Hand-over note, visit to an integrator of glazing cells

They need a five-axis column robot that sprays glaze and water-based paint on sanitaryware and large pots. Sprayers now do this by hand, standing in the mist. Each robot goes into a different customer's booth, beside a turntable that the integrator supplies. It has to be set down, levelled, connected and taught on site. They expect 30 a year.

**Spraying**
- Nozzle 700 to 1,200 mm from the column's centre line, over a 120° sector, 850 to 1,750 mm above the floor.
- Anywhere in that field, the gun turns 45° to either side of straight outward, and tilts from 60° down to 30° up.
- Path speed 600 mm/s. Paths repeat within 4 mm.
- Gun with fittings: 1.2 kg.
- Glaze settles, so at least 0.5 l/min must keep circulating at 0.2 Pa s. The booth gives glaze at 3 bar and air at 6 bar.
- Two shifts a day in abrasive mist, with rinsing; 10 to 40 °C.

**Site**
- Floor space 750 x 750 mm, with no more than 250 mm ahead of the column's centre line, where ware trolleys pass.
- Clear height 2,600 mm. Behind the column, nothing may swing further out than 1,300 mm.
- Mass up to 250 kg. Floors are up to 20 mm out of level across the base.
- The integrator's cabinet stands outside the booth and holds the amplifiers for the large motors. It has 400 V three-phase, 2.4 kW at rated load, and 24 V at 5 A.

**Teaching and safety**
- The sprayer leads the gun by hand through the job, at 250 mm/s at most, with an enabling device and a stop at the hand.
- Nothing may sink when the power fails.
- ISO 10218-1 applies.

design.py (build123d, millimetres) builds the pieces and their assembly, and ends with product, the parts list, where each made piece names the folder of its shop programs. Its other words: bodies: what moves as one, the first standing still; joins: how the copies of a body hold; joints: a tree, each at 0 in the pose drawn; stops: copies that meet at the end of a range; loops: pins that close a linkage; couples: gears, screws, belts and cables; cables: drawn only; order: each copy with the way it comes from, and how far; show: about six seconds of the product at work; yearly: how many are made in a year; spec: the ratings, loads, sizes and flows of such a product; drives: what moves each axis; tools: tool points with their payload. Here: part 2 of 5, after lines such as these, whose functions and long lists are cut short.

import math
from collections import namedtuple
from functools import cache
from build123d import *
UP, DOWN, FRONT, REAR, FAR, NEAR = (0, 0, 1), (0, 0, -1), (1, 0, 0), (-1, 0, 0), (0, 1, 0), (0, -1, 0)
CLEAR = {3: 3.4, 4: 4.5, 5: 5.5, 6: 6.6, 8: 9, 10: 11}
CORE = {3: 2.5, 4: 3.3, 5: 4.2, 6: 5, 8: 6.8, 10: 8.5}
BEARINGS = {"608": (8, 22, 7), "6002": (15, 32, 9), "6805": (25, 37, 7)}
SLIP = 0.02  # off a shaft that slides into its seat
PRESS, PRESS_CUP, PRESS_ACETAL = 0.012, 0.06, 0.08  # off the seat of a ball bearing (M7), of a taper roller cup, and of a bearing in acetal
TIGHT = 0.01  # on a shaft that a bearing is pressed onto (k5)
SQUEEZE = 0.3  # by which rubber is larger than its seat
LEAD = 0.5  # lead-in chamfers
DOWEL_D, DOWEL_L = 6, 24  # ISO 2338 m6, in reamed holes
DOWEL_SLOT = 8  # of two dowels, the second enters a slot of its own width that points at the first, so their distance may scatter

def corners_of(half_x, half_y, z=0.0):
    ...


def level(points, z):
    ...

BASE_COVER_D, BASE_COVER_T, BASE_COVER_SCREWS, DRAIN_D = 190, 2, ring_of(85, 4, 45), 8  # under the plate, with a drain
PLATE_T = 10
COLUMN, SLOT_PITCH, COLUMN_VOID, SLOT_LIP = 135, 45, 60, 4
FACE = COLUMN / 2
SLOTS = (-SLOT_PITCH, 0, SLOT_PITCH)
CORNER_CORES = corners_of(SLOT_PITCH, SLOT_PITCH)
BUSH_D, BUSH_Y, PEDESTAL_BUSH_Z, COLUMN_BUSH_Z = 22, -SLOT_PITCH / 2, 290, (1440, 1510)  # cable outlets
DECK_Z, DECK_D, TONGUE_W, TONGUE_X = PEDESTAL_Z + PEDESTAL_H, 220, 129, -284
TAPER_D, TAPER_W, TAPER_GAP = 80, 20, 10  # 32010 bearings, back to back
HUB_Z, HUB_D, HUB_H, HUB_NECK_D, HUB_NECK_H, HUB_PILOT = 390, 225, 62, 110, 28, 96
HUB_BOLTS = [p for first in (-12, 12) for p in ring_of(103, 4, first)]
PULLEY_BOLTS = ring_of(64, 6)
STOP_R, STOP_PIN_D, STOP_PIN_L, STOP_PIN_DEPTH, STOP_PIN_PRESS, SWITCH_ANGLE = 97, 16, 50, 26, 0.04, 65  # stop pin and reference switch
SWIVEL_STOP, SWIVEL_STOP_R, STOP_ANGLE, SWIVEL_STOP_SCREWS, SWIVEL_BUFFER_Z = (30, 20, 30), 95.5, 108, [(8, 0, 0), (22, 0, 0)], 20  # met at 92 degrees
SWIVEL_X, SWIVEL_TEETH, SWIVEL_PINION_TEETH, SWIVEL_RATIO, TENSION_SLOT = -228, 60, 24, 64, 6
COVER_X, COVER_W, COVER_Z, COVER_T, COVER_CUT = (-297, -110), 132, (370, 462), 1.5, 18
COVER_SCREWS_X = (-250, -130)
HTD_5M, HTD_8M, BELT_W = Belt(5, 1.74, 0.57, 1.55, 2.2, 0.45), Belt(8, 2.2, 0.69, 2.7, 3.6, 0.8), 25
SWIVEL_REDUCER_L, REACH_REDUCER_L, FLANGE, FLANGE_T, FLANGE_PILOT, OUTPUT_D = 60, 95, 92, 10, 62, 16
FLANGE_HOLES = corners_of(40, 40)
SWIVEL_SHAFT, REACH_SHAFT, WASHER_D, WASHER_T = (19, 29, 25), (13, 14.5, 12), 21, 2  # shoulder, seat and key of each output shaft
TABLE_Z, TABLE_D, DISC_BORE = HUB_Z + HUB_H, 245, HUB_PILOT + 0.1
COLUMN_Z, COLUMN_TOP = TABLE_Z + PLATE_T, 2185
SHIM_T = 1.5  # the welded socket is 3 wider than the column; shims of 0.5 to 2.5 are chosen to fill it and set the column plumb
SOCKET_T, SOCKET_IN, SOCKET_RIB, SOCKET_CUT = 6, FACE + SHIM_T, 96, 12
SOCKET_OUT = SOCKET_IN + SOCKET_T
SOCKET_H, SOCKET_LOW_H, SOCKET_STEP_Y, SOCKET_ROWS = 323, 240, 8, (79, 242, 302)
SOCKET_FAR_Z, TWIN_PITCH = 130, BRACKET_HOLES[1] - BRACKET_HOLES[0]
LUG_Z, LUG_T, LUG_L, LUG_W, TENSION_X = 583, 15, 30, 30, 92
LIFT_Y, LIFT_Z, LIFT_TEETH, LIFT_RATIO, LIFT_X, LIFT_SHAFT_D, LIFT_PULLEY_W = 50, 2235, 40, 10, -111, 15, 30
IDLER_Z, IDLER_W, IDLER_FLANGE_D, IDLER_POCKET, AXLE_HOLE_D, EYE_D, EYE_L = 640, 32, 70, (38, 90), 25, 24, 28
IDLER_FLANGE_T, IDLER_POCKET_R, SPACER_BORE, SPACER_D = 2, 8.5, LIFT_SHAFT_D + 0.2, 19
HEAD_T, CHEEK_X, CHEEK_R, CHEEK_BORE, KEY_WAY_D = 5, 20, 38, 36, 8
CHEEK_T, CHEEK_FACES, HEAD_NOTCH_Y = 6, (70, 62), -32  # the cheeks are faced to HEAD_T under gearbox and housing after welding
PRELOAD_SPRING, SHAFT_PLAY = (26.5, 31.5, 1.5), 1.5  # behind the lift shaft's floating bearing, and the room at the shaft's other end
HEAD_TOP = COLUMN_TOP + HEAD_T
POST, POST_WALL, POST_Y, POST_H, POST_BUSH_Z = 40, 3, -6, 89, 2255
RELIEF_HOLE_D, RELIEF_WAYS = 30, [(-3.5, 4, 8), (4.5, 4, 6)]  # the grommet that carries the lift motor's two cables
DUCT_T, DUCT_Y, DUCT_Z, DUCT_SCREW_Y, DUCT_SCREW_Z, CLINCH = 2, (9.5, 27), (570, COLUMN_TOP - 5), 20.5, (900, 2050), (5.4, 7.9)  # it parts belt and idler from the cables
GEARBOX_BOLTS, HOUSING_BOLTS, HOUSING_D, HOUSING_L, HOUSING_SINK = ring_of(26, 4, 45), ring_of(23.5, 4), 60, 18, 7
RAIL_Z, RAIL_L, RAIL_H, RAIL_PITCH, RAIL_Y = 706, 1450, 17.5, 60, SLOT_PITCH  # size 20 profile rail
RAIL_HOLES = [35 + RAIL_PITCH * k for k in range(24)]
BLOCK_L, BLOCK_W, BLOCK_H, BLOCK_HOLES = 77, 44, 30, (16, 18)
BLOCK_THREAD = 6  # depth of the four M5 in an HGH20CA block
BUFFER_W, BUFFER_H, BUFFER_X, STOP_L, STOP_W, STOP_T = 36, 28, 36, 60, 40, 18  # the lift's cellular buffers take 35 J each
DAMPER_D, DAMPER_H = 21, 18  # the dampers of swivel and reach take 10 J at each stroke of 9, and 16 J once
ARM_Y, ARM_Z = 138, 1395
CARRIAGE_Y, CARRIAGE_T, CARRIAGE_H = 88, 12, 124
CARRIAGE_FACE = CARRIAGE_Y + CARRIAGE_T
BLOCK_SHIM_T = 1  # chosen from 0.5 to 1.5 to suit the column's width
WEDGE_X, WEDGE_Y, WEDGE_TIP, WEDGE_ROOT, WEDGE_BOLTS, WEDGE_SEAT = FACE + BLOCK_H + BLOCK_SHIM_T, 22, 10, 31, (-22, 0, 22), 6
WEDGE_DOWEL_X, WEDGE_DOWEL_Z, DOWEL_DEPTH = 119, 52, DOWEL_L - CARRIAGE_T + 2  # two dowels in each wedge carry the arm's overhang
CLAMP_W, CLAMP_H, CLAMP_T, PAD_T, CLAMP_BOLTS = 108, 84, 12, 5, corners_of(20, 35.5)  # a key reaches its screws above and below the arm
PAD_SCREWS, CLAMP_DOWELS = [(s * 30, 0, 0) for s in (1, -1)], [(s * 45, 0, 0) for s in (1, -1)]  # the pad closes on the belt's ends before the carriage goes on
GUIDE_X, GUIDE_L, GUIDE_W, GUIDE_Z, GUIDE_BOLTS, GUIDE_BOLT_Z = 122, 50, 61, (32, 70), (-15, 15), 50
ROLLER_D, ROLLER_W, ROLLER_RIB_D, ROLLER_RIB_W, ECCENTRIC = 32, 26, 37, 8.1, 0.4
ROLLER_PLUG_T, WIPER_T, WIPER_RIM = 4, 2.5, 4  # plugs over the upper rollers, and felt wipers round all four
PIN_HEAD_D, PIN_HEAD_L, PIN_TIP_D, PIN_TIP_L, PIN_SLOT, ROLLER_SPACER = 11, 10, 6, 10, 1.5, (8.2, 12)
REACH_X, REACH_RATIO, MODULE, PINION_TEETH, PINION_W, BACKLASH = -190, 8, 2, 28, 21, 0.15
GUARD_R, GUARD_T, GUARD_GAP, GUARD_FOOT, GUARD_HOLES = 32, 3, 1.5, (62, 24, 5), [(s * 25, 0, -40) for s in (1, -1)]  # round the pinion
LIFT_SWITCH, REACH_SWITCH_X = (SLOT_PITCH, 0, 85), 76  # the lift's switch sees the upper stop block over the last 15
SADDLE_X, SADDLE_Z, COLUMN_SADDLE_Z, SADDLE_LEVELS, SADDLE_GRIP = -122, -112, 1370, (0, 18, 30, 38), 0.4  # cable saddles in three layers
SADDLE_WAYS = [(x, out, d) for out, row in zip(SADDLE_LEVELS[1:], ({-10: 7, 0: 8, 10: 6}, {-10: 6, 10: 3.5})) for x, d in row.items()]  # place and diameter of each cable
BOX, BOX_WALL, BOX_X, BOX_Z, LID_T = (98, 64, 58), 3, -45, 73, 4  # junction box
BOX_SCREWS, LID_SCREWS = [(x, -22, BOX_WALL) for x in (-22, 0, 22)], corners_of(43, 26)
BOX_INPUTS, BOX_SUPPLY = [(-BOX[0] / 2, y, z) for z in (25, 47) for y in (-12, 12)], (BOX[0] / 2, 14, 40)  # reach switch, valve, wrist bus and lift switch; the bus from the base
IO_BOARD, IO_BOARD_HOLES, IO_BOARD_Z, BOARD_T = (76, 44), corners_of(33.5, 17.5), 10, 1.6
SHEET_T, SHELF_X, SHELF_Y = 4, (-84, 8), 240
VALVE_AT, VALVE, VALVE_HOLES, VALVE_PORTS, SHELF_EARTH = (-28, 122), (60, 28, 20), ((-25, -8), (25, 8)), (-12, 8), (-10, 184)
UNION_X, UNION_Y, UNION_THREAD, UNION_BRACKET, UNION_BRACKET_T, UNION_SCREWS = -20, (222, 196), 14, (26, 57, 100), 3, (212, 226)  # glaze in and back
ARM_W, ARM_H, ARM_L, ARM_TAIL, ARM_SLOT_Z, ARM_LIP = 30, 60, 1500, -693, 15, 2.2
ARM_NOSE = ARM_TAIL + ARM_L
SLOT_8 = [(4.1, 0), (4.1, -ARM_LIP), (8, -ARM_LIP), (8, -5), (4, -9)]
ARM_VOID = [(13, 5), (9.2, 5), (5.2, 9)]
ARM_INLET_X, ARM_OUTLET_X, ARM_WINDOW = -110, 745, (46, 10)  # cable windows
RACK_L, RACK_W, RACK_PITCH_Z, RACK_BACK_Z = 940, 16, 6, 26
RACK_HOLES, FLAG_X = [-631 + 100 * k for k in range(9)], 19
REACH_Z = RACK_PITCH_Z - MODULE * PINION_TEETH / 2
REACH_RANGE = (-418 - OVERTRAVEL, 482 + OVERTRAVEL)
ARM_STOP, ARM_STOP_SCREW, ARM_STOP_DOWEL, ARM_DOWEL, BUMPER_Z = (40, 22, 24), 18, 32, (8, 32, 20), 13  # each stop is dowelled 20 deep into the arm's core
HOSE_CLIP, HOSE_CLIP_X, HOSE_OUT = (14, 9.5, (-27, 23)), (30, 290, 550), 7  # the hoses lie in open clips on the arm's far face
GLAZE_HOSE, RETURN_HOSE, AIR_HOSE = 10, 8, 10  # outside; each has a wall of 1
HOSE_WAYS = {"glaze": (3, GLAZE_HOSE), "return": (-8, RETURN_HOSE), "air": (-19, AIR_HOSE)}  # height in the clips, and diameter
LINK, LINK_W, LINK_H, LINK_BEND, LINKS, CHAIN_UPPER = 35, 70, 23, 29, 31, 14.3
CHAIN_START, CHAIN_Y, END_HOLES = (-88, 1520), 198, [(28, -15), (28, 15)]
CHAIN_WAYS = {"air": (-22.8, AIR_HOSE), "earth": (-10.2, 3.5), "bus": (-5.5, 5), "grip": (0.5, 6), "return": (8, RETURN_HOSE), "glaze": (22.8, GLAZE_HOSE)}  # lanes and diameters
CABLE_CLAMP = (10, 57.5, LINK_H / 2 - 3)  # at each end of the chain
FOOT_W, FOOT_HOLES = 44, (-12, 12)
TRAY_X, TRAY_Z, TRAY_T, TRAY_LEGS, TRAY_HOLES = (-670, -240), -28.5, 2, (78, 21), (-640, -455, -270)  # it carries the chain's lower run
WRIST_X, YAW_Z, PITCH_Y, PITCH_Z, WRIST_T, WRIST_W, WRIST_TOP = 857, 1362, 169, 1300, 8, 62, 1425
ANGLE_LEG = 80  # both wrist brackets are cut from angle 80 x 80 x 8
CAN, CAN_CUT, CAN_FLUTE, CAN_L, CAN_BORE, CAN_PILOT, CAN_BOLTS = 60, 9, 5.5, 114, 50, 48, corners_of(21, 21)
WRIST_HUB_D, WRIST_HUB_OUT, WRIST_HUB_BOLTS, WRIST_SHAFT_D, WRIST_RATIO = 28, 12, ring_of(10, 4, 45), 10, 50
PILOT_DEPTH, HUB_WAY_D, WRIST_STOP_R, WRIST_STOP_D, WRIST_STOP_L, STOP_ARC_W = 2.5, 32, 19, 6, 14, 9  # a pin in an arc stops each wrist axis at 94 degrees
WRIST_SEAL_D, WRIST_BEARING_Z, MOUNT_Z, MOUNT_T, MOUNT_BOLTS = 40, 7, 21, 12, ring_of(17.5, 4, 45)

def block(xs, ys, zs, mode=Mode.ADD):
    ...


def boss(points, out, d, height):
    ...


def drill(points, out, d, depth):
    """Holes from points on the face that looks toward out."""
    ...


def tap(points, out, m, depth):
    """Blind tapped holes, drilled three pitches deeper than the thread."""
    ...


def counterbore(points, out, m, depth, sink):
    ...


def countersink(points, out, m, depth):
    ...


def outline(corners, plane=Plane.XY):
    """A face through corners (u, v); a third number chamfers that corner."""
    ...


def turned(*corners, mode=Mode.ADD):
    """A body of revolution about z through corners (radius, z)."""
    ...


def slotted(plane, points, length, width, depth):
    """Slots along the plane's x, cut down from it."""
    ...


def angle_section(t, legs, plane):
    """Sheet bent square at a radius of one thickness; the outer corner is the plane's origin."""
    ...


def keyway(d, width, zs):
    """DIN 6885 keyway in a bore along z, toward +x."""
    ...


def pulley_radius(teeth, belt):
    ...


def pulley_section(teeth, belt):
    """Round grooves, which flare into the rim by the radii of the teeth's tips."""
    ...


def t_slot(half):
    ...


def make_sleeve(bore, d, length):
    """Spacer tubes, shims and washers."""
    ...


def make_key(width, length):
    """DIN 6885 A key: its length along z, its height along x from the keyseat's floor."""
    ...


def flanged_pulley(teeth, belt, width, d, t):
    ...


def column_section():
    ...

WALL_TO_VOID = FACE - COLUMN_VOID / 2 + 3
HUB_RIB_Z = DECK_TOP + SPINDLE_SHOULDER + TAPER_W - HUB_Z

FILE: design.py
def make_hub():
    seat, neck, rim, pilot = (TAPER_D - PRESS_CUP) / 2, HUB_NECK_D / 2, HUB_D / 2, HUB_PILOT / 2
    with BuildPart() as hub:
        turned((seat, 0, 1), (neck, 0, 1), (neck, HUB_NECK_H), (rim, HUB_NECK_H, 1), (rim, HUB_H, LEAD), (pilot, HUB_H), (pilot, HUB_H + 4, 1), (seat, HUB_H + 4, 1),
               (seat, HUB_RIB_Z + TAPER_GAP), (seat - 5, HUB_RIB_Z + TAPER_GAP), (seat - 5, HUB_RIB_Z), (seat, HUB_RIB_Z))
        tap(level(HUB_BOLTS, HUB_H), UP, 8, 19)
        tap(level(PULLEY_BOLTS, HUB_NECK_H), DOWN, 6, 15)
        drill([(STOP_R, 0, HUB_NECK_H)], DOWN, STOP_PIN_D, STOP_PIN_DEPTH)
    return hub.part


def make_swivel_pulley():
    bore = HUB_NECK_D / 2 + 0.03
    with BuildPart() as pulley:
        extrude(pulley_section(SWIVEL_TEETH, HTD_8M), HUB_NECK_H)
        turned((0, 0), (bore + LEAD, 0), (bore, LEAD), (bore, HUB_NECK_H - 1), (bore + 1, HUB_NECK_H), (0, HUB_NECK_H), mode=Mode.SUBTRACT)
        counterbore(PULLEY_BOLTS, DOWN, 6, HUB_NECK_H, 10)
    return pulley.part


def make_end_washer():
    return make_sleeve(CLEAR[5], WASHER_D, WASHER_T)


def make_stop_pin():
    r = (STOP_PIN_D + STOP_PIN_PRESS) / 2
    with BuildPart() as pin:
        turned((0, 0), (r, 0, 1), (r, STOP_PIN_L, 1), (0, STOP_PIN_L))
    return pin.part


@cache
def make_swivel_stop():
    """x from the face that takes the buffer."""
    length, width, height = SWIVEL_STOP
    with BuildPart() as stop:
        block((0, length), (-width / 2, width / 2), (0, height))
        tap(SWIVEL_STOP_SCREWS, DOWN, 6, 12)
        tap([(0, 0, SWIVEL_BUFFER_Z)], REAR, 5, 12)
    return stop.part


def make_belt_cover():
    """The top's outer face is z = 0."""
    (rear, front), half, drop, t = COVER_X, COVER_W / 2, COVER_Z[1] - COVER_Z[0], COVER_T
    with BuildPart() as cover:
        for side in (1, -1):
            corner = Plane((rear + 2 * t, side * half, 0), x_dir=(0, -side, 0), z_dir=(side, 0, 0))
            extrude(angle_section(t, (half, drop), corner), front - rear - 2 * t, dir=FRONT)
        extrude(angle_section(t, (4 * t, drop - COVER_CUT), Plane((rear, 0, 0), x_dir=FRONT, z_dir=FAR)), half - 2 * t - 1, both=True)
        drill([(0, 0, 0)], UP, TABLE_D + 6, t)
        extrude(outline([(rear, -drop + COVER_CUT), (rear, -drop), (rear + COVER_CUT, -drop)], Plane.XZ), half, both=True, mode=Mode.SUBTRACT)
        drill([(x, half, DECK_Z + PLATE_T / 2 - COVER_Z[1]) for x in COVER_SCREWS_X], FAR, CLEAR[4], COVER_W)
    return cover.part


# ---------------------------------------------------------------- socket, column and lift drive

# Plates lie flat as they are cut: x along the width, y up from the disc, z through the thickness.
SOCKET_FAR_ROWS = (SOCKET_FAR_Z - TWIN_PITCH / 2, SOCKET_FAR_Z + TWIN_PITCH / 2)
IDLER_UP = IDLER_Z - COLUMN_Z
HEAD_BOLTS = [(x, y, 0) for x in (-SLOT_PITCH, SLOT_PITCH) for y in SLOTS]


def make_socket_disc():
    with BuildPart() as disc:
        boss([(0, 0, 0)], UP, TABLE_D, PLATE_T)
        drill([(0, 0, 0)], DOWN, DISC_BORE, PLATE_T)
        countersink(level(HUB_BOLTS, PLATE_T), UP, 8, PLATE_T)
        countersink(CORNER_CORES, DOWN, 8, PLATE_T)
    return disc.part


def near_wall(half, t, cut):
    with BuildPart() as plate:
        extrude(outline([(-half, 0), (half, 0), (half, SOCKET_H, cut), (-half, SOCKET_H, cut)]), t)
        drill([(x, y, 0) for x in SLOTS for y in SOCKET_ROWS], DOWN, CLEAR[8], t)
    return plate.part


@cache
def side_wall(half, t):
    with BuildPart() as plate:
        extrude(outline([(-half, 0), (half, 0), (half, SOCKET_LOW_H), (SOCKET_STEP_Y + 10, SOCKET_LOW_H, 4), (SOCKET_STEP_Y + 10, SOCKET_H, 6), (-half, SOCKET_H)]), t)
        drill([(x, y, 0) for x in SLOTS[:2] for y in SOCKET_ROWS], DOWN, CLEAR[8], t)
        slotted(Plane((LIFT_Y, IDLER_UP, t), x_dir=FAR, z_dir=UP), [(0, 0)], LIFT_SHAFT_D + 6.3, LIFT_SHAFT_D + 0.3, t)
    return plate.part


def make_socket_near_plate():
    return near_wall(SOCKET_RIB, SOCKET_T, SOCKET_CUT)


def make_socket_far_plate():
    gap, floor = IDLER_POCKET[0] / 2 + 1, IDLER_UP - IDLER_POCKET[1] / 2
    with BuildPart() as plate:
        extrude(outline([(-SOCKET_RIB, 0), (SOCKET_RIB, 0), (SOCKET_RIB, SOCKET_LOW_H, SOCKET_CUT), (gap, SOCKET_LOW_H, 3), (gap, floor, 4), (-gap, floor, 4),
                         (-gap, SOCKET_LOW_H, 3), (-SOCKET_RIB, SOCKET_LOW_H, SOCKET_CUT)]), SOCKET_T)
        drill([(x, y, 0) for x in SLOTS[::2] for y in SOCKET_FAR_ROWS], DOWN, CLEAR[8], SOCKET_T)
    return plate.part


def make_socket_side_plate():
    return side_wall(SOCKET_IN, SOCKET_T)


def make_near_shim():
    return near_wall(FACE - 2, SHIM_T, 2)


@cache
def make_far_shim():
    with BuildPart() as shim:
        extrude(outline([(-20, 0), (20, 0), (20, SOCKET_LOW_H, 2), (-20, SOCKET_LOW_H, 2)]), SHIM_T)
        drill([(0, y, 0) for y in SOCKET_FAR_ROWS], DOWN, CLEAR[8], SHIM_T)
    return shim.part


def make_side_shim():
    return side_wall(FACE - 2, SHIM_T)


@cache
def make_socket_rib(height):
    width = SOCKET_RIB - SOCKET_OUT
    with BuildPart() as rib:
        extrude(outline([(0, 0), (width, 0), (width, height, SOCKET_CUT), (0, height)]), SOCKET_T)
    return rib.part


@cache
def make_tension_lug():
    with BuildPart() as lug:
        extrude(outline([(0, -LUG_W / 2), (LUG_L, -LUG_W / 2, 7), (LUG_L, LUG_W / 2, 7), (0, LUG_W / 2)]), LUG_T)
        drill([(TENSION_X - SOCKET_OUT, 0, 0)], DOWN, 6, LUG_T)
    return lug.part


def make_column():
    length = COLUMN_TOP - COLUMN_Z
    with BuildPart() as column:
        extrude(column_section(), length)
        drill(CORNER_CORES, DOWN, 8, 24)
        drill(level(HEAD_BOLTS, length), UP, 8, 24)
        with BuildSketch(Plane((0, FACE, IDLER_UP), x_dir=FRONT, z_dir=FAR)):  # the idler's room
            RectangleRounded(*IDLER_POCKET, IDLER_POCKET_R)
        extrude(amount=-WALL_TO_VOID, mode=Mode.SUBTRACT)
        drill([(FACE, LIFT_Y, IDLER_UP)], FRONT, AXLE_HOLE_D, COLUMN)
        drill([(-FACE, BUSH_Y, z - COLUMN_Z) for z in COLUMN_BUSH_Z], REAR, BUSH_D, WALL_TO_VOID)
        drill([(-FACE, DUCT_SCREW_Y, z - COLUMN_Z) for z in DUCT_SCREW_Z], REAR, CLEAR[4], WALL_TO_VOID)
    return column.part


DUCT_W = COLUMN_VOID - 0.5
DUCT_NUTS = [(DUCT_T, DUCT_SCREW_Y - DUCT_Y[0], z - DUCT_Z[0]) for z in DUCT_SCREW_Z]


def make_belt_duct():
    """x from the flange that is screwed to the column, y from the web, z from the foot, which is folded in to give the cables a round edge."""
    t, flange, length = DUCT_T, DUCT_Y[1] - DUCT_Y[0], DUCT_Z[1] - DUCT_Z[0]
    with BuildPart() as duct:
        for x, side in ((0, 1), (DUCT_W, -1)):
            extrude(angle_section(t, (DUCT_W / 2, flange), Plane((x, 0, 2 * t), x_dir=(side, 0, 0), z_dir=(0, 0, side))), length - 2 * t, dir=UP)
        extrude(angle_section(t, (flange, 4 * t), Plane((DUCT_W / 2, 0, 0), x_dir=FAR, z_dir=FRONT)), DUCT_W / 2 - 2 * t - 1, both=True)
        drill(DUCT_NUTS, FRONT, CLINCH[0], t)
    return duct.part


RAIL_SECTION = [(10, 0), (10, 4.5), (7, 7.5), (7, 10), (10, 13), (10, 15.5), (8, RAIL_H)]


@cache
def make_rail():
    """Along x from its lower end; z stands out from the column."""
    with BuildPart() as rail:
        extrude(outline(t_slot(RAIL_SECTION), Plane.YZ), RAIL_L, dir=FRONT)
        counterbore([(x, 0, RAIL_H) for x in RAIL_HOLES], UP, 5, RAIL_H, 8.5)
    return rail.part


@cache
def make_rail_block():
    half = BLOCK_W / 2
    with BuildPart() as runner:
        block((-25, 25), (-half, half), (4.6, BLOCK_H))
        block((-BLOCK_L / 2, BLOCK_L / 2), (0.5 - half, half - 0.5), (4.6, BLOCK_H - 1))
        extrude(outline(t_slot([(u + 0.05, v + 0.05 * (v == RAIL_H)) for u, v in RAIL_SECTION]), Plane.YZ), BLOCK_L, both=True, mode=Mode.SUBTRACT)
        drill(corners_of(BLOCK_HOLES[1], BLOCK_HOLES[0], BLOCK_H), UP, 5, BLOCK_THREAD)
    return runner.part


def make_idler():
    seat, width = (BEARINGS["6002"][1] - PRESS) / 2, BEARINGS["6002"][2]
    with BuildPart() as idler:
        flanged_pulley(LIFT_TEETH, HTD_5M, IDLER_W, IDLER_FLANGE_D, IDLER_FLANGE_T)
        turned((0, 0), (seat + LEAD, 0), (seat, LEAD), (seat, width), (seat - 2, width), (seat - 2, IDLER_W - width), (seat, IDLER_W - width), (seat, IDLER_W - LEAD),
               (seat + LEAD, IDLER_W), (0, IDLER_W), mode=Mode.SUBTRACT)
    return idler.part


def make_idler_spacer():
    return make_sleeve(SPACER_BORE, SPACER_D, IDLER_W - 2 * BEARINGS["6002"][2])


def make_axle_spacer():
    return make_sleeve(SPACER_BORE, SPACER_D, FACE - IDLER_W / 2)


def make_idler_axle():
    r, half = (LIFT_SHAFT_D - SLIP) / 2, 101
    with BuildPart() as axle:
        turned((0, -half), (r, -half, 1), (r, half, 1), (0, half))
        drill([(r, 0, s * TENSION_X) for s in (1, -1)], FRONT, CLEAR[6], 2 * r)
    return axle.part


EYE_FLAT, EYE_BORE = EYE_D / 2 - 2, LIFT_SHAFT_D + 0.2


@cache
def make_axle_eye():
    with BuildPart() as eye:
        turned((EYE_BORE / 2, 0, LEAD), (EYE_D / 2, 0, LEAD), (EYE_D / 2, EYE_L, 1), (EYE_BORE / 2, EYE_L))
        block((EYE_FLAT, EYE_D), (-EYE_D, EYE_D), (0, EYE_L), Mode.SUBTRACT)
        drill([(EYE_FLAT, 0, TENSION_X - SOCKET_OUT)], FRONT, CLEAR[6], EYE_D)
    return eye.part


def make_head_plate():
    with BuildPart() as plate:
        with BuildSketch():
            RectangleRounded(COLUMN, COLUMN, 3)
            with Locations((0, LIFT_Y - pulley_radius(LIFT_TEETH, HTD_5M) + 0.5)):  # the belt's inner strand
                RectangleRounded(BELT_W + 6, 9, 3, mode=Mode.SUBTRACT)
        extrude(amount=HEAD_T)
        block((-CHEEK_X, CHEEK_X), (-FACE, HEAD_NOTCH_Y), (0, HEAD_T), Mode.SUBTRACT)
        drill([(0, POST_Y, 0)], DOWN, RELIEF_HOLE_D, HEAD_T)
        drill(HEAD_BOLTS, DOWN, CLEAR[8], HEAD_T)
    return plate.part


@cache
def make_cheek(bearing_side):
    """About the lift shaft. The gearbox's screw holes are repeated in the bearing cheek, wider, as ways for the key."""
    foot = [(s * FACE - LIFT_Y, HEAD_TOP - LIFT_Z) for s in (-1, 1)]
    touch = [math.atan2(v, u) + s * math.acos(CHEEK_R / math.hypot(u, v)) for (u, v), s in zip(foot, (-1, 1))]
    near, far = [(CHEEK_R * math.cos(a), CHEEK_R * math.sin(a)) for a in touch]
    with BuildPart() as cheek:
        with BuildSketch():
            with BuildLine():
                Polyline(near, *foot, far)
                ThreePointArc(far, (0, CHEEK_R), near)
            make_face()
        extrude(amount=CHEEK_T)
        outer, out = ((0, 0, CHEEK_T), UP) if bearing_side else ((0, 0, 0), DOWN)
        drill([outer], out, CHEEK_FACES[bearing_side], CHEEK_T - HEAD_T)
        drill([(0, 0, 0)], DOWN, CHEEK_BORE, CHEEK_T)
        drill(GEARBOX_BOLTS, DOWN, KEY_WAY_D if bearing_side else CLEAR[5], CHEEK_T)
        if bearing_side:
            drill(HOUSING_BOLTS, DOWN, 5, CHEEK_T)
    return cheek.part


def make_post():
    with BuildPart() as post:
        with BuildSketch():
            RectangleRounded(POST, POST, POST_WALL + 1)
            RectangleRounded(POST - 2 * POST_WALL, POST - 2 * POST_WALL, 1, mode=Mode.SUBTRACT)
        extrude(amount=POST_H)
        drill([(0, -POST / 2, POST_BUSH_Z - HEAD_TOP)], NEAR, BUSH_D, POST_WALL + 1)
    return post.part


def make_post_lid():
    with BuildPart() as lid:
        with BuildSketch():
            RectangleRounded(POST, POST, POST_WALL + 1)
        extrude(amount=POST_WALL)
    return lid.part


LIFT_BEARING_X, LIFT_KEY = CHEEK_X + HEAD_T + 2, (-23, 70)


def make_lift_shaft():
    """z is measured from the middle of the pulley."""
    r, start, collar, end = (LIFT_SHAFT_D - SLIP) / 2, LIFT_X + 41 + SHAFT_PLAY, LIFT_PULLEY_W / 2, LIFT_BEARING_X + 14
    seat = (LIFT_SHAFT_D + TIGHT) / 2
    with BuildPart() as shaft:
        turned((0, start), (r, start, 1), (r, collar), (9.5, collar), (9.5, LIFT_BEARING_X), (seat, LIFT_BEARING_X), (seat, end, 1), (0, end))
        with Locations((LIFT_SHAFT_D / 2 - 3, 0, LIFT_KEY[0])):
            add(make_key(5, LIFT_KEY[1]), mode=Mode.SUBTRACT)
    return shaft.part


def make_bearing_housing():
    """The bearing floats in its seat; a wave spring behind it holds shaft and pulley against the gearbox."""
    d, width = BEARINGS["6002"][1] + SLIP, BEARINGS["6002"][2]
    pilot, floor = (CHEEK_BORE - SLIP) / 2, LIFT_BEARING_X + width + PRELOAD_SPRING[2] - CHEEK_X - HEAD_T
    with BuildPart() as housing:
        turned((d / 2, -4, LEAD), (pilot, -4, LEAD), (pilot, 0), (HOUSING_D / 2, 0), (HOUSING_D / 2, HOUSING_L, 1.5), (13, HOUSING_L, 1.5), (13, floor), (d / 2, floor))
        counterbore(level(HOUSING_BOLTS, HOUSING_L), UP, 5, HOUSING_L, HOUSING_SINK)
    return housing.part


BUFFER_Y = 9.5


@cache
def make_stop_block():
    """x along the slot, from the end that takes the buffer; z stands out from the column."""
    with BuildPart() as stop:
        block((0, STOP_L), (13 - STOP_W, 13), (0, STOP_T))
        countersink([(STOP_L / 2 + s * TWIN_PITCH / 2, 0, STOP_T) for s in (1, -1)], UP, 8, STOP_T)
        tap([(0, BUFFER_X - SLOT_PITCH, BUFFER_Y)], REAR, 5, 12)
    return stop.part


@cache
def make_cable_saddle(layer):
    """The cables are laid in between the layers, which close solid on one another and grip them."""
    low, high = SADDLE_LEVELS[layer:layer + 2]
    with BuildPart() as saddle:
        with BuildSketch(Plane.XY.offset(low)):
            RectangleRounded(SLOT_PITCH + 13, 14, 3)
        extrude(amount=high - low)
        drill([(s * SLOT_PITCH / 2, 0, low) for s in (1, -1)], DOWN, CLEAR[5], high - low)
        for x, out, d in SADDLE_WAYS:
            if out in (low, high):
                drill([(x, 7, out)], FAR, d - SADDLE_GRIP, 14)
    return saddle.part


# ---------------------------------------------------------------- carriage

# Plates on the carriage are drawn as they stand: x and z from the column's axis and the arm's centre line, y from their own near face.
WEDGE_BOLT_X = WEDGE_X + WEDGE_ROOT / 2
GUIDE_SCREWS = [(sx * GUIDE_X + x, 0, sz * GUIDE_BOLT_Z) for sx in (1, -1) for sz in (1, -1) for x in GUIDE_BOLTS]
WEDGE_SCREWS = [(s * WEDGE_BOLT_X, CARRIAGE_T, z) for s in (1, -1) for z in WEDGE_BOLTS]
CLAMP_SCREWS = [(x, 0, z) for x, z, _ in CLAMP_BOLTS]
CARRIAGE_DOWELS = [(x, 0, z) for x, z, _ in corners_of(WEDGE_DOWEL_X, WEDGE_DOWEL_Z)] + CLAMP_DOWELS
REACH_SCREWS = [(REACH_X + x, 0, REACH_Z + z) for x, z, _ in FLANGE_HOLES]
GUARD_SCREWS = [(REACH_X + x, 0, REACH_Z + z) for x, _, z in GUARD_HOLES]
SADDLE_SCREWS = [(SADDLE_X + s * SLOT_PITCH / 2, 0, SADDLE_Z) for s in (1, -1)]
SHELF_SCREWS = [(BOX_X + x, 0, BOX_Z + z) for x, z, _ in BOX_SCREWS]
TAB_Z, TAB_W, TAB_T, TAB_SCREWS = 36, 32, 2, [(REACH_SWITCH_X + s * 10, 0, 55) for s in (1, -1)]  # the reach switch's bracket
ROLLER_Y, ROLLER_Z = ARM_Y - ROLLER_W / 2 - CARRIAGE_FACE, ARM_H / 2 + ROLLER_D / 2


def make_carriage_plate():
    half, nose = CARRIAGE_H / 2, GUIDE_X + GUIDE_L / 2
    tail, low, high = REACH_X - 50, REACH_Z - 50, REACH_Z + 50
    ear = [(LIFT_SWITCH[0] + x, z) for x, z in ((12, half), (12, LIFT_SWITCH[2] + 12), (-12, LIFT_SWITCH[2] + 12), (-12, half))]
    with BuildPart() as plate:
        with BuildSketch(Plane.XZ) as shape:
            Polygon((nose, -half), (nose, half), *ear, (-nose, half), (-nose, high), (tail, high), (tail, low), (SADDLE_X - 30, low),
                    (SADDLE_X - 30, SADDLE_Z - 9), (SADDLE_X + 30, SADDLE_Z - 9), (SADDLE_X + 30, -half), align=None)
            fillet(shape.vertices(), 6.5)
        extrude(amount=-CARRIAGE_T)
        drill([(REACH_X, 0, REACH_Z)], NEAR, FLANGE_PILOT, CARRIAGE_T)
        drill(REACH_SCREWS + SADDLE_SCREWS + SHELF_SCREWS, NEAR, 5, CARRIAGE_T)
        drill(TAB_SCREWS + GUARD_SCREWS, NEAR, 4, CARRIAGE_T)
        drill([LIFT_SWITCH], NEAR, 8, CARRIAGE_T)
        drill(CARRIAGE_DOWELS, NEAR, DOWEL_D, CARRIAGE_T)
        counterbore(GUIDE_SCREWS, NEAR, 6, CARRIAGE_T, 6.5)
        counterbore(WEDGE_SCREWS, FAR, 6, CARRIAGE_T, 6.5)
        counterbore([(x, CARRIAGE_T, z) for x, _, z in CLAMP_SCREWS], FAR, 5, CARRIAGE_T, 5.5)
    return plate.part


BLOCK_SCREWS = [(WEDGE_SEAT, RAIL_Y + y, z) for y, z, _ in corners_of(*BLOCK_HOLES)]


@cache
def make_side_wedge():
    """x from the face that lies on the rail block. Both dowels bear along x, against the arm's overhang; the one in the round hole sets the height."""
    dowel_x = WEDGE_DOWEL_X - WEDGE_X
    with BuildPart() as wedge:
        extrude(outline([(0, WEDGE_Y), (WEDGE_TIP, WEDGE_Y), (WEDGE_ROOT, CARRIAGE_Y), (0, CARRIAGE_Y)]), CARRIAGE_H / 2, both=True)
        counterbore([(WEDGE_ROOT, y, z) for _, y, z in BLOCK_SCREWS], FRONT, 5, WEDGE_ROOT, WEDGE_ROOT - WEDGE_SEAT)
        tap([(WEDGE_ROOT / 2, CARRIAGE_Y, z) for z in WEDGE_BOLTS], FAR, 6, 13)
        drill([(dowel_x, CARRIAGE_Y, WEDGE_DOWEL_Z)], FAR, DOWEL_D, DOWEL_DEPTH)
        slotted(Plane((dowel_x, CARRIAGE_Y, -WEDGE_DOWEL_Z), UP, FAR), [(0, 0)], DOWEL_SLOT, DOWEL_D, DOWEL_DEPTH)
    return wedge.part


@cache
def make_block_shim():
    with BuildPart() as shim:
        with BuildSketch():
            RectangleRounded(50, BLOCK_W, 2)
        extrude(amount=BLOCK_SHIM_T)
        drill(corners_of(*BLOCK_HOLES[::-1]), DOWN, CLEAR[5], BLOCK_SHIM_T)
    return shim.part


def make_belt_pad():
    with BuildPart() as pad:
        with BuildSketch():
            RectangleRounded(CLAMP_W, CLAMP_H, 3)
        extrude(amount=PAD_T)
        drill(CLAMP_BOLTS, DOWN, CLEAR[5], PAD_T)
        drill(CLAMP_DOWELS, DOWN, CLEAR[6], PAD_T)
        countersink(level(PAD_SCREWS, PAD_T), UP, 5, PAD_T)
    return pad.part


CLAMP_GROOVE, CLAMP_GROOVES = (BELT_W + 1, 3), [HTD_5M.pitch * (k - 7.5) for k in range(16)]


def make_belt_clamp():
    """Eight grooves for each end of the belt; they open on z = 0. Both dowels bear the belt's pull."""
    with BuildPart() as clamp:
        block((-CLAMP_W / 2, CLAMP_W / 2), (-CLAMP_H / 2, CLAMP_H / 2), (-CLAMP_T, 0))
        for y in CLAMP_GROOVES:
            with BuildSketch(Plane((0, y, 0))):
                SlotCenterToCenter(*CLAMP_GROOVE)
            extrude(amount=-HTD_5M.depth, mode=Mode.SUBTRACT)
        drill(CLAMP_BOLTS + PAD_SCREWS, UP, 5, CLAMP_T)
        drill(CLAMP_DOWELS[:1], UP, DOWEL_D, CLAMP_T)
        slotted(Plane.XY, CLAMP_DOWELS[1:], DOWEL_SLOT, DOWEL_D, CLAMP_T)
    return clamp.part


ROLLER_POCKET, ROLLER_POCKET_R = (42, ROLLER_W + 2), 4.2


@cache
def make_roller_block():
    """The upper block: y from the carriage plate, z from the arm's centre line. The pocket goes through, so it drains and the roller comes out with the arm in place."""
    with BuildPart() as guide:
        block((-GUIDE_L / 2, GUIDE_L / 2), (0, GUIDE_W), GUIDE_Z)
        with BuildSketch(Plane((0, ROLLER_Y + ROLLER_W / 2, GUIDE_Z[0]))):
            RectangleRounded(*ROLLER_POCKET, ROLLER_POCKET_R)
        extrude(amount=GUIDE_Z[1] - GUIDE_Z[0], mode=Mode.SUBTRACT)
        drill([(0, GUIDE_W, ROLLER_Z)], FAR, PIN_HEAD_D, PIN_HEAD_L)
        drill([(0, 0, ROLLER_Z)], NEAR, PIN_TIP_D, ROLLER_Y)
        tap([(x, 0, GUIDE_BOLT_Z) for x in GUIDE_BOLTS], NEAR, 6, 16.5)
        drill([(0, GUIDE_W - 4.5, GUIDE_Z[1])], UP, 4, GUIDE_Z[1] - ROLLER_Z)
    return guide.part


@cache
def make_roller_plug():
    with BuildPart() as plug:
        with BuildSketch():
            RectangleRounded(*[size + SQUEEZE for size in ROLLER_POCKET], ROLLER_POCKET_R + SQUEEZE / 2)
        extrude(amount=ROLLER_PLUG_T)
    return plug.part


@cache
def make_wiper():
    """It is 0.5 thicker than the gap between block and arm."""
    with BuildPart() as wiper:
        with BuildSketch():
            RectangleRounded(*[size + 2 * WIPER_RIM for size in ROLLER_POCKET], 2)
            RectangleRounded(*ROLLER_POCKET, ROLLER_POCKET_R, mode=Mode.SUBTRACT)
        extrude(amount=WIPER_T)
    return wiper.part


@cache
def make_roller():
    d, width = BEARINGS["608"][1] - PRESS_ACETAL, BEARINGS["608"][2]
    r, rib, a, b = ROLLER_D / 2, ROLLER_RIB_D / 2, (ROLLER_W - ROLLER_RIB_W) / 2, (ROLLER_W + ROLLER_RIB_W) / 2
    with BuildPart() as roller:
        turned((d / 2, 0, LEAD), (r, 0, LEAD), (r, a), (rib, a, LEAD), (rib, b, LEAD), (r, b), (r, ROLLER_W, LEAD), (d / 2, ROLLER_W, LEAD),
               (d / 2, ROLLER_W - width), (d / 2 - 1.5, ROLLER_W - width), (d / 2 - 1.5, width), (d / 2, width))
    return roller.part


def make_roller_spacer():
    return make_sleeve(*ROLLER_SPACER, ROLLER_W - 2 * BEARINGS["608"][2])


@cache
def make_roller_pin():
    """z from the roller's near face. Turning it by its slot moves the roller toward the arm; a set screw then holds it."""
    head, tip, end = (PIN_HEAD_D - SLIP) / 2, (PIN_TIP_D - SLIP) / 2, ROLLER_W + PIN_HEAD_L
    with BuildPart() as pin:
        turned((0, -1 - PIN_TIP_L), (tip, -1 - PIN_TIP_L, LEAD), (tip, ROLLER_W), (head, ROLLER_W), (head, end, LEAD), (0, end))
        boss([(ECCENTRIC, 0, -1)], UP, BEARINGS["608"][0] - SLIP, ROLLER_W + 1)
        block((-head, head), (-PIN_SLOT / 2, PIN_SLOT / 2), (end - PIN_SLOT, end), Mode.SUBTRACT)
    return pin.part


PINION_RECESS = 6


def make_pinion():
    pitch_r, pressure = MODULE * PINION_TEETH / 2, math.radians(20)
    base_r, root_r, tip_r = pitch_r * math.cos(pressure), pitch_r - 1.25 * MODULE, pitch_r + MODULE
    involute = lambda r: math.tan(a := math.acos(min(base_r / r, 1))) - a
    half_tooth = lambda r: (math.pi * MODULE / 2 - BACKLASH) / (2 * pitch_r) + involute(pitch_r) - involute(r)
    flank = [(r * math.cos(half_tooth(r)), r * math.sin(half_tooth(r))) for r in (base_r + (tip_r - base_r) * k / 4 for k in range(5))]
    root = ((root_r - 1) * math.cos(half_tooth(base_r)), (root_r - 1) * math.sin(half_tooth(base_r)))
    other = [(x, -y) for x, y in flank]
    with BuildSketch() as tooth:
        with BuildLine():
            Spline(*flank)
            Line(flank[-1], other[-1])
            Spline(*other)
            Polyline(other[0], (root[0], -root[1]), root, flank[0])
        make_face()
    with BuildPart() as pinion:
        with BuildSketch():
            Circle(root_r)
            with PolarLocations(0, PINION_TEETH):
                add(tooth.sketch)
        extrude(amount=PINION_W)
        turned((0, 0), (OUTPUT_D / 2 + LEAD, 0), (OUTPUT_D / 2, LEAD), (OUTPUT_D / 2, PINION_W - PINION_RECESS), (11.5, PINION_W - PINION_RECESS), (11.5, PINION_W), (0, PINION_W), mode=Mode.SUBTRACT)
        keyway(OUTPUT_D, 5, (0, PINION_W))
    return pinion.part


def make_pinion_guard():
    """About the pinion, y from the carriage plate: a trough up to the rack's teeth, closed on its far side below the arm."""
    (width, height, t), room, outer = GUARD_FOOT, ARM_Y - ARM_W / 2 - CARRIAGE_FACE, GUARD_R + GUARD_T
    top, under_arm = RACK_PITCH_Z - MODULE - GUARD_GAP - REACH_Z, -ARM_H / 2 - GUARD_GAP - REACH_Z
    with BuildPart() as guard:
        with BuildSketch(Plane.XZ):
            with Locations((0, GUARD_HOLES[0][2] + height / 4)):
                RectangleRounded(width, height, 6)
        extrude(amount=-t)
        for r, depth, mode in ((outer, room + GUARD_T, Mode.ADD), (GUARD_R, room, Mode.SUBTRACT)):
            with BuildSketch(Plane.XZ):
                Circle(r)
                Rectangle(2 * r, outer, align=(Align.CENTER, Align.MIN))
            extrude(amount=-depth, mode=mode)
        block((-outer, outer), (0, room), (top, outer), Mode.SUBTRACT)
        block((-outer, outer), (room - GUARD_GAP, room + GUARD_T), (under_arm, outer), Mode.SUBTRACT)
        drill(GUARD_HOLES, NEAR, CLEAR[4], t)
        slotted(Plane((0, (t + room) / 2, -outer), x_dir=FRONT, z_dir=DOWN), [(0, 0)], 24, DRAIN_D, 3 * GUARD_T)
    return guard.part


def chain_headings(reach=0.0):
    """The way each link points, from the carriage's end: back along the upper run, round the bend, forward along the lower."""
    straight = CHAIN_UPPER - reach / (2 * LINK)
    return [180 + min(max((k + 0.5 - straight) * LINK_BEND, 0), 180) for k in range(LINKS)]


def chain_bends(reach=0.0):
    headings = chain_headings(reach)
    return [b - a for a, b in zip([180] + headings, headings)]


CHAIN_PINS = [(CHAIN_START[0], CHAIN_Y, CHAIN_START[1])]
for heading in map(math.radians, chain_headings()):
    CHAIN_PINS.append((CHAIN_PINS[-1][0] + LINK * math.cos(heading), CHAIN_Y, CHAIN_PINS[-1][2] + LINK * math.sin(heading)))
SHELF_Z = CHAIN_START[1] - LINK_H / 2 - ARM_Z
FOOT_X, FOOT_Z = CHAIN_PINS[-1][0] + END_HOLES[0][0], CHAIN_PINS[-1][2] + LINK_H / 2 + SHEET_T - ARM_Z


def link_cheeks(inner, xs, pivot):
    """Two side plates, rounded about the pivot: the inner pair has pins, the outer pair has eyes."""
    out, half = LINK_W / 2 - 3 * inner, LINK_H / 2
    for side in (1, -1):
        block(xs, (side * out, side * (out - 2.9)), (-half, half))
        boss([(pivot, side * (out - 2.9), 0)], (0, side, 0), LINK_H, 2.9)
        if inner:
            boss([(pivot, side * out, 0)], (0, side, 0), 6, 2)
        else:
            drill([(pivot, side * out, 0)], (0, side, 0), 6.1, 2.9)


@cache
def make_chain_link():
    """Along x from its eyes to its pins; +z is the inside of the bend."""
    half, room = LINK_H / 2, LINK_W / 2 - 6
    with BuildPart() as link:
        link_cheeks(False, (0, LINK - 12), 0)
        link_cheeks(True, (12, LINK), LINK)
        block((3, LINK - 3), (-room, room), (-half, 2.5 - half))
        block((4.5, LINK - 4.5), (-room, room), (half - 2.5, half))
        for side in (1, -1):
            block((12, LINK - 12), (side * (room - 1), side * (room + 4)), (-half, half))
            block((0, LINK), (-1, 1), (side * half, side * (half - 1)), Mode.SUBTRACT)
    return link.part


@cache
def make_chain_end(inner):
    """About its pivot, reaching along +x; it is screwed down by the plate on its +z side."""
    half = LINK_H / 2
    with BuildPart() as end:
        link_cheeks(inner, (0, 38), 0)
        block((13, 38), (3 * inner - LINK_W / 2, LINK_W / 2 - 3 * inner), (half - 3, half))
        drill([(x, y, half) for x, y in END_HOLES], UP, CLEAR[4], 3)
    return end.part

@cache
def make_cable_clamp():
    """Two of them, face to face on z = 0, grip the leads in a chain's end under its own screws."""
    length, width, height = CABLE_CLAMP
    with BuildPart() as clamp:
        with BuildSketch():
            RectangleRounded(length, width, 2)
        extrude(amount=height)
        drill([(0, y, 0) for _, y in END_HOLES], DOWN, CLEAR[4], height)
        for lane, d in CHAIN_WAYS.values():
            drill([(length / 2, lane, 0)], FRONT, d - SADDLE_GRIP, length)
    return clamp.part


def make_chain_shelf():
    """y from the carriage plate, z from the arm's centre line."""
    (rear, front), reach = SHELF_X, SHELF_Y - CARRIAGE_FACE
    with BuildPart() as shelf:
        corner = Plane((rear, 0, SHELF_Z), x_dir=FAR, z_dir=REAR)
        extrude(angle_section(SHEET_T, (reach, SHELF_Z - BOX_Z + BOX[1] / 2), corner), front - rear, dir=FRONT)
        extrude(outline([(front, reach - 44), (front, reach), (front - 14, reach)], Plane.XY.offset(SHELF_Z)), SHEET_T, dir=DOWN, mode=Mode.SUBTRACT)
        drill(SHELF_SCREWS, NEAR, CLEAR[5], SHEET_T)
        drill([(CHAIN_START[0] + x, CHAIN_Y + y - CARRIAGE_FACE, SHELF_Z) for x, y in END_HOLES], UP, 4, SHEET_T)
        drill([(VALVE_AT[0] + x, VALVE_AT[1] + y - CARRIAGE_FACE, SHELF_Z) for x, y in VALVE_HOLES], UP, 4, SHEET_T)
        drill([(SHELF_EARTH[0], SHELF_EARTH[1] - CARRIAGE_FACE, SHELF_Z)], UP, 4, SHEET_T)
        drill([(UNION_X, y - CARRIAGE_FACE, SHELF_Z) for y in UNION_SCREWS], UP, CLEAR[4], SHEET_T)
    return shelf.part


def make_union_bracket():
    """From the shelf's far edge: a foot, a web, and a top that holds the two unions over the chain's mouth."""
    (width, top, height), t = UNION_BRACKET, UNION_BRACKET_T
    with BuildPart() as bracket:
        extrude(angle_section(t, (SHELF_Y - UNION_SCREWS[0] + 8, height / 2), Plane((0, 0, 0), x_dir=NEAR, z_dir=REAR)), width / 2, both=True)
        extrude(angle_section(t, (top, height / 2), Plane((0, 0, height), x_dir=NEAR, z_dir=FRONT)), width / 2, both=True)
        drill([(0, y - SHELF_Y, 0) for y in UNION_SCREWS], DOWN, 4, t)
        drill([(0, y - SHELF_Y, height) for y in UNION_Y], UP, UNION_THREAD + 0.5, t)
    return bracket.part


def make_switch_bracket():
    with BuildPart() as bracket:
        extrude(angle_section(TAB_T, (28, 26), Plane((0, 0, TAB_Z), x_dir=FAR, z_dir=FRONT)), TAB_W / 2, both=True)
        drill([(x - REACH_SWITCH_X, 0, z) for x, _, z in TAB_SCREWS], NEAR, CLEAR[4], TAB_T)
        drill([(0, RACK_Y - CARRIAGE_FACE, TAB_Z)], DOWN, 8.5, TAB_T)
    return bracket.part


def make_junction_box():
    (length, width, height), t = BOX, BOX_WALL
    with BuildPart() as box:
        with BuildSketch():
            RectangleRounded(length, width, 5)
        extrude(amount=height)
        block((t - length / 2, length / 2 - t), (t - width / 2, width / 2 - t), (t, height), Mode.SUBTRACT)
        boss(LID_SCREWS, UP, 9, height)
        boss(IO_BOARD_HOLES, UP, 7, IO_BOARD_Z)
        drill(level(LID_SCREWS, height), UP, 4, 12)
        drill(level(IO_BOARD_HOLES, IO_BOARD_Z), UP, 3, 7)
        drill(BOX_SCREWS, UP, CLEAR[5], t)
        drill(BOX_INPUTS, REAR, 8, t)
        drill([BOX_SUPPLY], FRONT, 12, t)
    return box.part


def make_box_lid():
    with BuildPart() as lid:
        with BuildSketch():
            RectangleRounded(*BOX[:2], 5)
        extrude(amount=LID_T)
        drill(LID_SCREWS, DOWN, CLEAR[4], LID_T)
    return lid.part


def make_io_board():
    with BuildPart() as board:
        with BuildSketch():
            RectangleRounded(*IO_BOARD, 2)
        extrude(amount=BOARD_T)
        drill(IO_BOARD_HOLES, DOWN, 3.2, BOARD_T)
    return board.part


VALVE_PORT_Z, VALVE_INLET_Z, VALVE_OUTLET_Y, VALVE_COIL = LINK_H / 2, 36, VALVE[1] / 2 + 7, (-2, 18, 48)


def make_air_valve():
    """The booth's air hose is pushed in from above; the gun's leaves toward +y."""
    (length, width, height), (inlet, outlet), bore = VALVE, VALVE_PORTS, AIR_HOSE - 2
    with BuildPart() as valve:
        block((-length / 2, length / 2), (-width / 2, width / 2), (0, height))
        block(VALVE_COIL[:2], (-11, 11), (height, VALVE_COIL[2]))
        boss([(inlet, 0, height)], UP, 16, VALVE_INLET_Z - height)
        boss([(outlet, 0, VALVE_PORT_Z)], FAR, 16, VALVE_OUTLET_Y)
        drill([(inlet, 0, VALVE_INLET_Z)], UP, bore, VALVE_INLET_Z - VALVE_PORT_Z + 5)
        drill([(outlet, VALVE_OUTLET_Y, VALVE_PORT_Z)], FAR, bore, VALVE_OUTLET_Y + 5)
        drill([(outlet, 0, VALVE_PORT_Z)], FRONT, bore - 1, outlet - inlet)
        drill([(x, y, height) for x, y in VALVE_HOLES], UP, CLEAR[4], height)
    return valve.part


UNION_STEM = 20


@cache
def make_union():
    """Straight bulkhead union, with the hose's full bore; the booth's hose comes from above."""
    r, bore = UNION_THREAD / 2, GLAZE_HOSE / 2 - 1
    with BuildPart() as union:
        turned((bore, -UNION_STEM), (r, -UNION_STEM, LEAD), (r, 0), (10, 0), (10, 5), (8, 5), (8, 20, 1), (bore, 20))
    return union.part


# ---------------------------------------------------------------- arm

# The arm's pieces are drawn as they lie: x from the column's axis, y and z from the arm's centre line.
RACK_Y = ARM_Y - (ARM_W + RACK_W) / 2
RACK_GAPS = [x for k in range(-100, 100) if ARM_TAIL + 2.5 < (x := REACH_X + k * math.pi * MODULE) < ARM_TAIL + RACK_L - 2.5]
ARM_CORES = [(ARM_NOSE, 0, s * ARM_SLOT_Z) for s in (1, -1)]
ARM_STOP_FACES = [(s, s * (GUIDE_X + GUIDE_L / 2 + DAMPER_H) - end) for s, end in zip((1, -1), REACH_RANGE)]


@cache
def arm_section():
    side, top = ARM_W / 2, ARM_H / 2
    mouths = [Location((0, top)), Location((0, -top), 180), *[Location((s * side, z), -90 * s) for s in (1, -1) for z in (ARM_SLOT_Z, -ARM_SLOT_Z)]]
    upper = t_slot(ARM_VOID)
    with BuildSketch() as section:
        RectangleRounded(ARM_W, ARM_H, 2)
        with Locations(*mouths):
            Polygon(*t_slot(SLOT_8), align=None, mode=Mode.SUBTRACT)
        with Locations((0, ARM_SLOT_Z), (0, -ARM_SLOT_Z)):
            Circle(CORE[8] / 2, mode=Mode.SUBTRACT)
        Polygon(*upper, *[(-u, -v) for u, v in upper], align=None, mode=Mode.SUBTRACT)
    return section.sketch


def make_arm():
    with BuildPart() as arm:
        extrude(Plane.YZ.offset(ARM_TAIL) * arm_section(), ARM_L)
        drill(ARM_CORES, FRONT, 8, 21)
        slotted(Plane((0, ARM_W / 2, 0), x_dir=FRONT, z_dir=FAR), [(ARM_INLET_X, 0), (ARM_OUTLET_X, 0)], *ARM_WINDOW, 3)
        drill([(face + s * ARM_STOP_DOWEL, 0, -ARM_H / 2) for s, face in ARM_STOP_FACES], DOWN, ARM_DOWEL[0], ARM_DOWEL[2] + 2)
    return arm.part


def make_rack():
    """y from its own middle; the teeth point down."""
    tip, root, flank = RACK_PITCH_Z - MODULE, RACK_PITCH_Z + 1.25 * MODULE, math.tan(math.radians(20))
    half = lambda z: (math.pi * MODULE / 2 + BACKLASH) / 2 - (z - RACK_PITCH_Z) * flank
    teeth = [(x + s * half(z), z) for x in RACK_GAPS for s, z in ((-1, tip), (-1, root), (1, root), (1, tip))]
    with BuildPart() as rack:
        extrude(outline([(ARM_TAIL, tip), *teeth, (ARM_TAIL + RACK_L, tip), (ARM_TAIL + RACK_L, RACK_BACK_Z), (ARM_TAIL, RACK_BACK_Z)], Plane.XZ), RACK_W / 2, both=True)
        counterbore([(x, -RACK_W / 2, ARM_SLOT_Z) for x in RACK_HOLES], NEAR, 5, RACK_W, 6.5)
        tap([(FLAG_X, 0, RACK_BACK_Z)], UP, 6, 10)
    return rack.part


@cache
def make_arm_stop():
    """x from the face that takes the damper; z stands out from the arm's underside."""
    length, width, height = ARM_STOP
    with BuildPart() as stop:
        block((0, length), (-width / 2, width / 2), (0, height))
        tap([(0, 0, BUMPER_Z)], REAR, 5, 11)
        drill([(ARM_STOP_SCREW, 0, 0)], DOWN, CLEAR[5], height)
        drill([(ARM_STOP_DOWEL, 0, 0)], DOWN, ARM_DOWEL[0], height)
    return stop.part


@cache
def make_hose_clip():
    """x along the arm, y up from its centre line, z out from its far face. The hoses are pushed in from outside; a tongue in the lower slot keeps the clip from turning."""
    width, height, ends = HOSE_CLIP
    with BuildPart() as clip:
        block((-width / 2, width / 2), ends, (0, height))
        block((-width / 2, width / 2), (-ARM_SLOT_Z - 3.9, -ARM_SLOT_Z + 3.9), (-1.5, 0))
        drill([(0, ARM_SLOT_Z, 0)], DOWN, CLEAR[5], height)
        for y, d in HOSE_WAYS.values():
            drill([(width / 2, y, HOSE_OUT)], FRONT, d - SADDLE_GRIP, width)
    return clip.part


def make_arm_cap():
    """Its pegs are driven into the extrusion's two screw ports."""
    with BuildPart() as cap:
        with BuildSketch(Plane.YZ):
            RectangleRounded(ARM_W, ARM_H, 2)
        extrude(amount=-3)
        fillet(cap.edges().group_by(Axis.X)[0], 1.5)
        boss([(0, 0, z) for _, _, z in ARM_CORES], FRONT, CORE[8] + 0.08, 7)
    return cap.part


def make_chain_tray():
    """y from the arm's far face."""
    rear, front = TRAY_X
    with BuildPart() as tray:
        extrude(angle_section(TRAY_T, TRAY_LEGS, Plane((rear, 0, TRAY_Z), x_dir=FAR, z_dir=FRONT)), front - rear, dir=FRONT)
        fillet(tray.edges().filter_by(Axis.Z).group_by(Axis.Y)[-1], 10)
        drill([(x, 0, -ARM_SLOT_Z) for x in TRAY_HOLES], NEAR, CLEAR[5], TRAY_T)
    return tray.part


def make_chain_foot():
    """x from its middle, y from the arm's far face."""
    out = CHAIN_Y - ARM_Y - ARM_W / 2
    with BuildPart() as foot:
        extrude(angle_section(SHEET_T, (out + LINK_W / 2 - 5, FOOT_Z + 27), Plane((0, 0, FOOT_Z), x_dir=FAR, z_dir=REAR)), FOOT_W / 2, both=True)
        drill([(x, 0, -ARM_SLOT_Z) for x in FOOT_HOLES], NEAR, CLEAR[5], SHEET_T)
        drill([(0, out + y, FOOT_Z) for _, y in END_HOLES], UP, 4, SHEET_T)
    return foot.part


# ---------------------------------------------------------------- wrist


def stop_arc():
    with BuildSketch() as arc:
        with BuildLine(mode=Mode.PRIVATE) as middle:
            CenterArc((0, 0), WRIST_STOP_R, -90, 180)
        SlotArc(middle.wire(), STOP_ARC_W)
    return arc.sketch


def module_seat(face):
    """In the face that carries a module: its pilot's seat, the way for its hub, and the arc in which the stop pin runs."""
    drill([face.origin], face.z_dir, CAN_PILOT, PILOT_DEPTH)
    drill([face.origin], face.z_dir, HUB_WAY_D, WRIST_T)
    extrude(face * stop_arc(), WRIST_T, dir=-face.z_dir, mode=Mode.SUBTRACT)


def make_wrist_bracket():
    """About the yaw axis, from the face that carries the yaw module."""
    rear, half = ARM_NOSE - WRIST_X, WRIST_W / 2
    with BuildPart() as bracket:
        block((rear, rear + ANGLE_LEG), (-half, half), (-WRIST_T, 0))
        block((rear, rear + WRIST_T), (-half, half), (0, WRIST_TOP - YAW_Z))
        chamfer(bracket.edges().filter_by(Axis.Z).group_by(Axis.X)[-1], 6)
        module_seat(Plane.XY)
        countersink(level(CAN_BOLTS, -WRIST_T), DOWN, 4, WRIST_T)
        drill([(rear, 0, ARM_Z + z - YAW_Z) for _, _, z in ARM_CORES], REAR, CLEAR[8], WRIST_T)
    return bracket.part


YAW_HUB_Z, HUB_SEAT_D = YAW_Z - WRIST_HUB_OUT, WRIST_HUB_D + 0.1


def make_pitch_bracket():
    """About the yaw axis, from the yaw hub's face, which stands 1 deep in its seat."""
    half, face, drop = CAN / 2, PITCH_Y - ARM_Y, PITCH_Z - YAW_HUB_Z
    with BuildPart() as bracket:
        block((-half, half), (-half, face + WRIST_T), (1 - WRIST_T, 1))
        block((-half, half), (face, face + WRIST_T), (1 - ANGLE_LEG, 1))
        chamfer(bracket.edges().filter_by(Axis.Z).group_by(Axis.Y)[0], 6)
        drill([(0, 0, 1)], UP, HUB_SEAT_D, 1)
        countersink(level(WRIST_HUB_BOLTS, 1 - WRIST_T), DOWN, 4, WRIST_T)
        drill([(WRIST_STOP_R, 0, 1)], UP, WRIST_STOP_D, WRIST_T)
        module_seat(Plane((0, face, drop), FRONT, NEAR))
        countersink([(x, face + WRIST_T, drop + z) for x, z, _ in CAN_BOLTS], FAR, 4, WRIST_T)
    return bracket.part


# A wrist module: its mounting face is z = 0, the hub comes out toward -z, and the hood is on the -y side.
MOUNT_SCREWS = [((s * CAN / 2, 0, MOUNT_Z + 8), (s, 0, 0)) for s in (1, -1)]
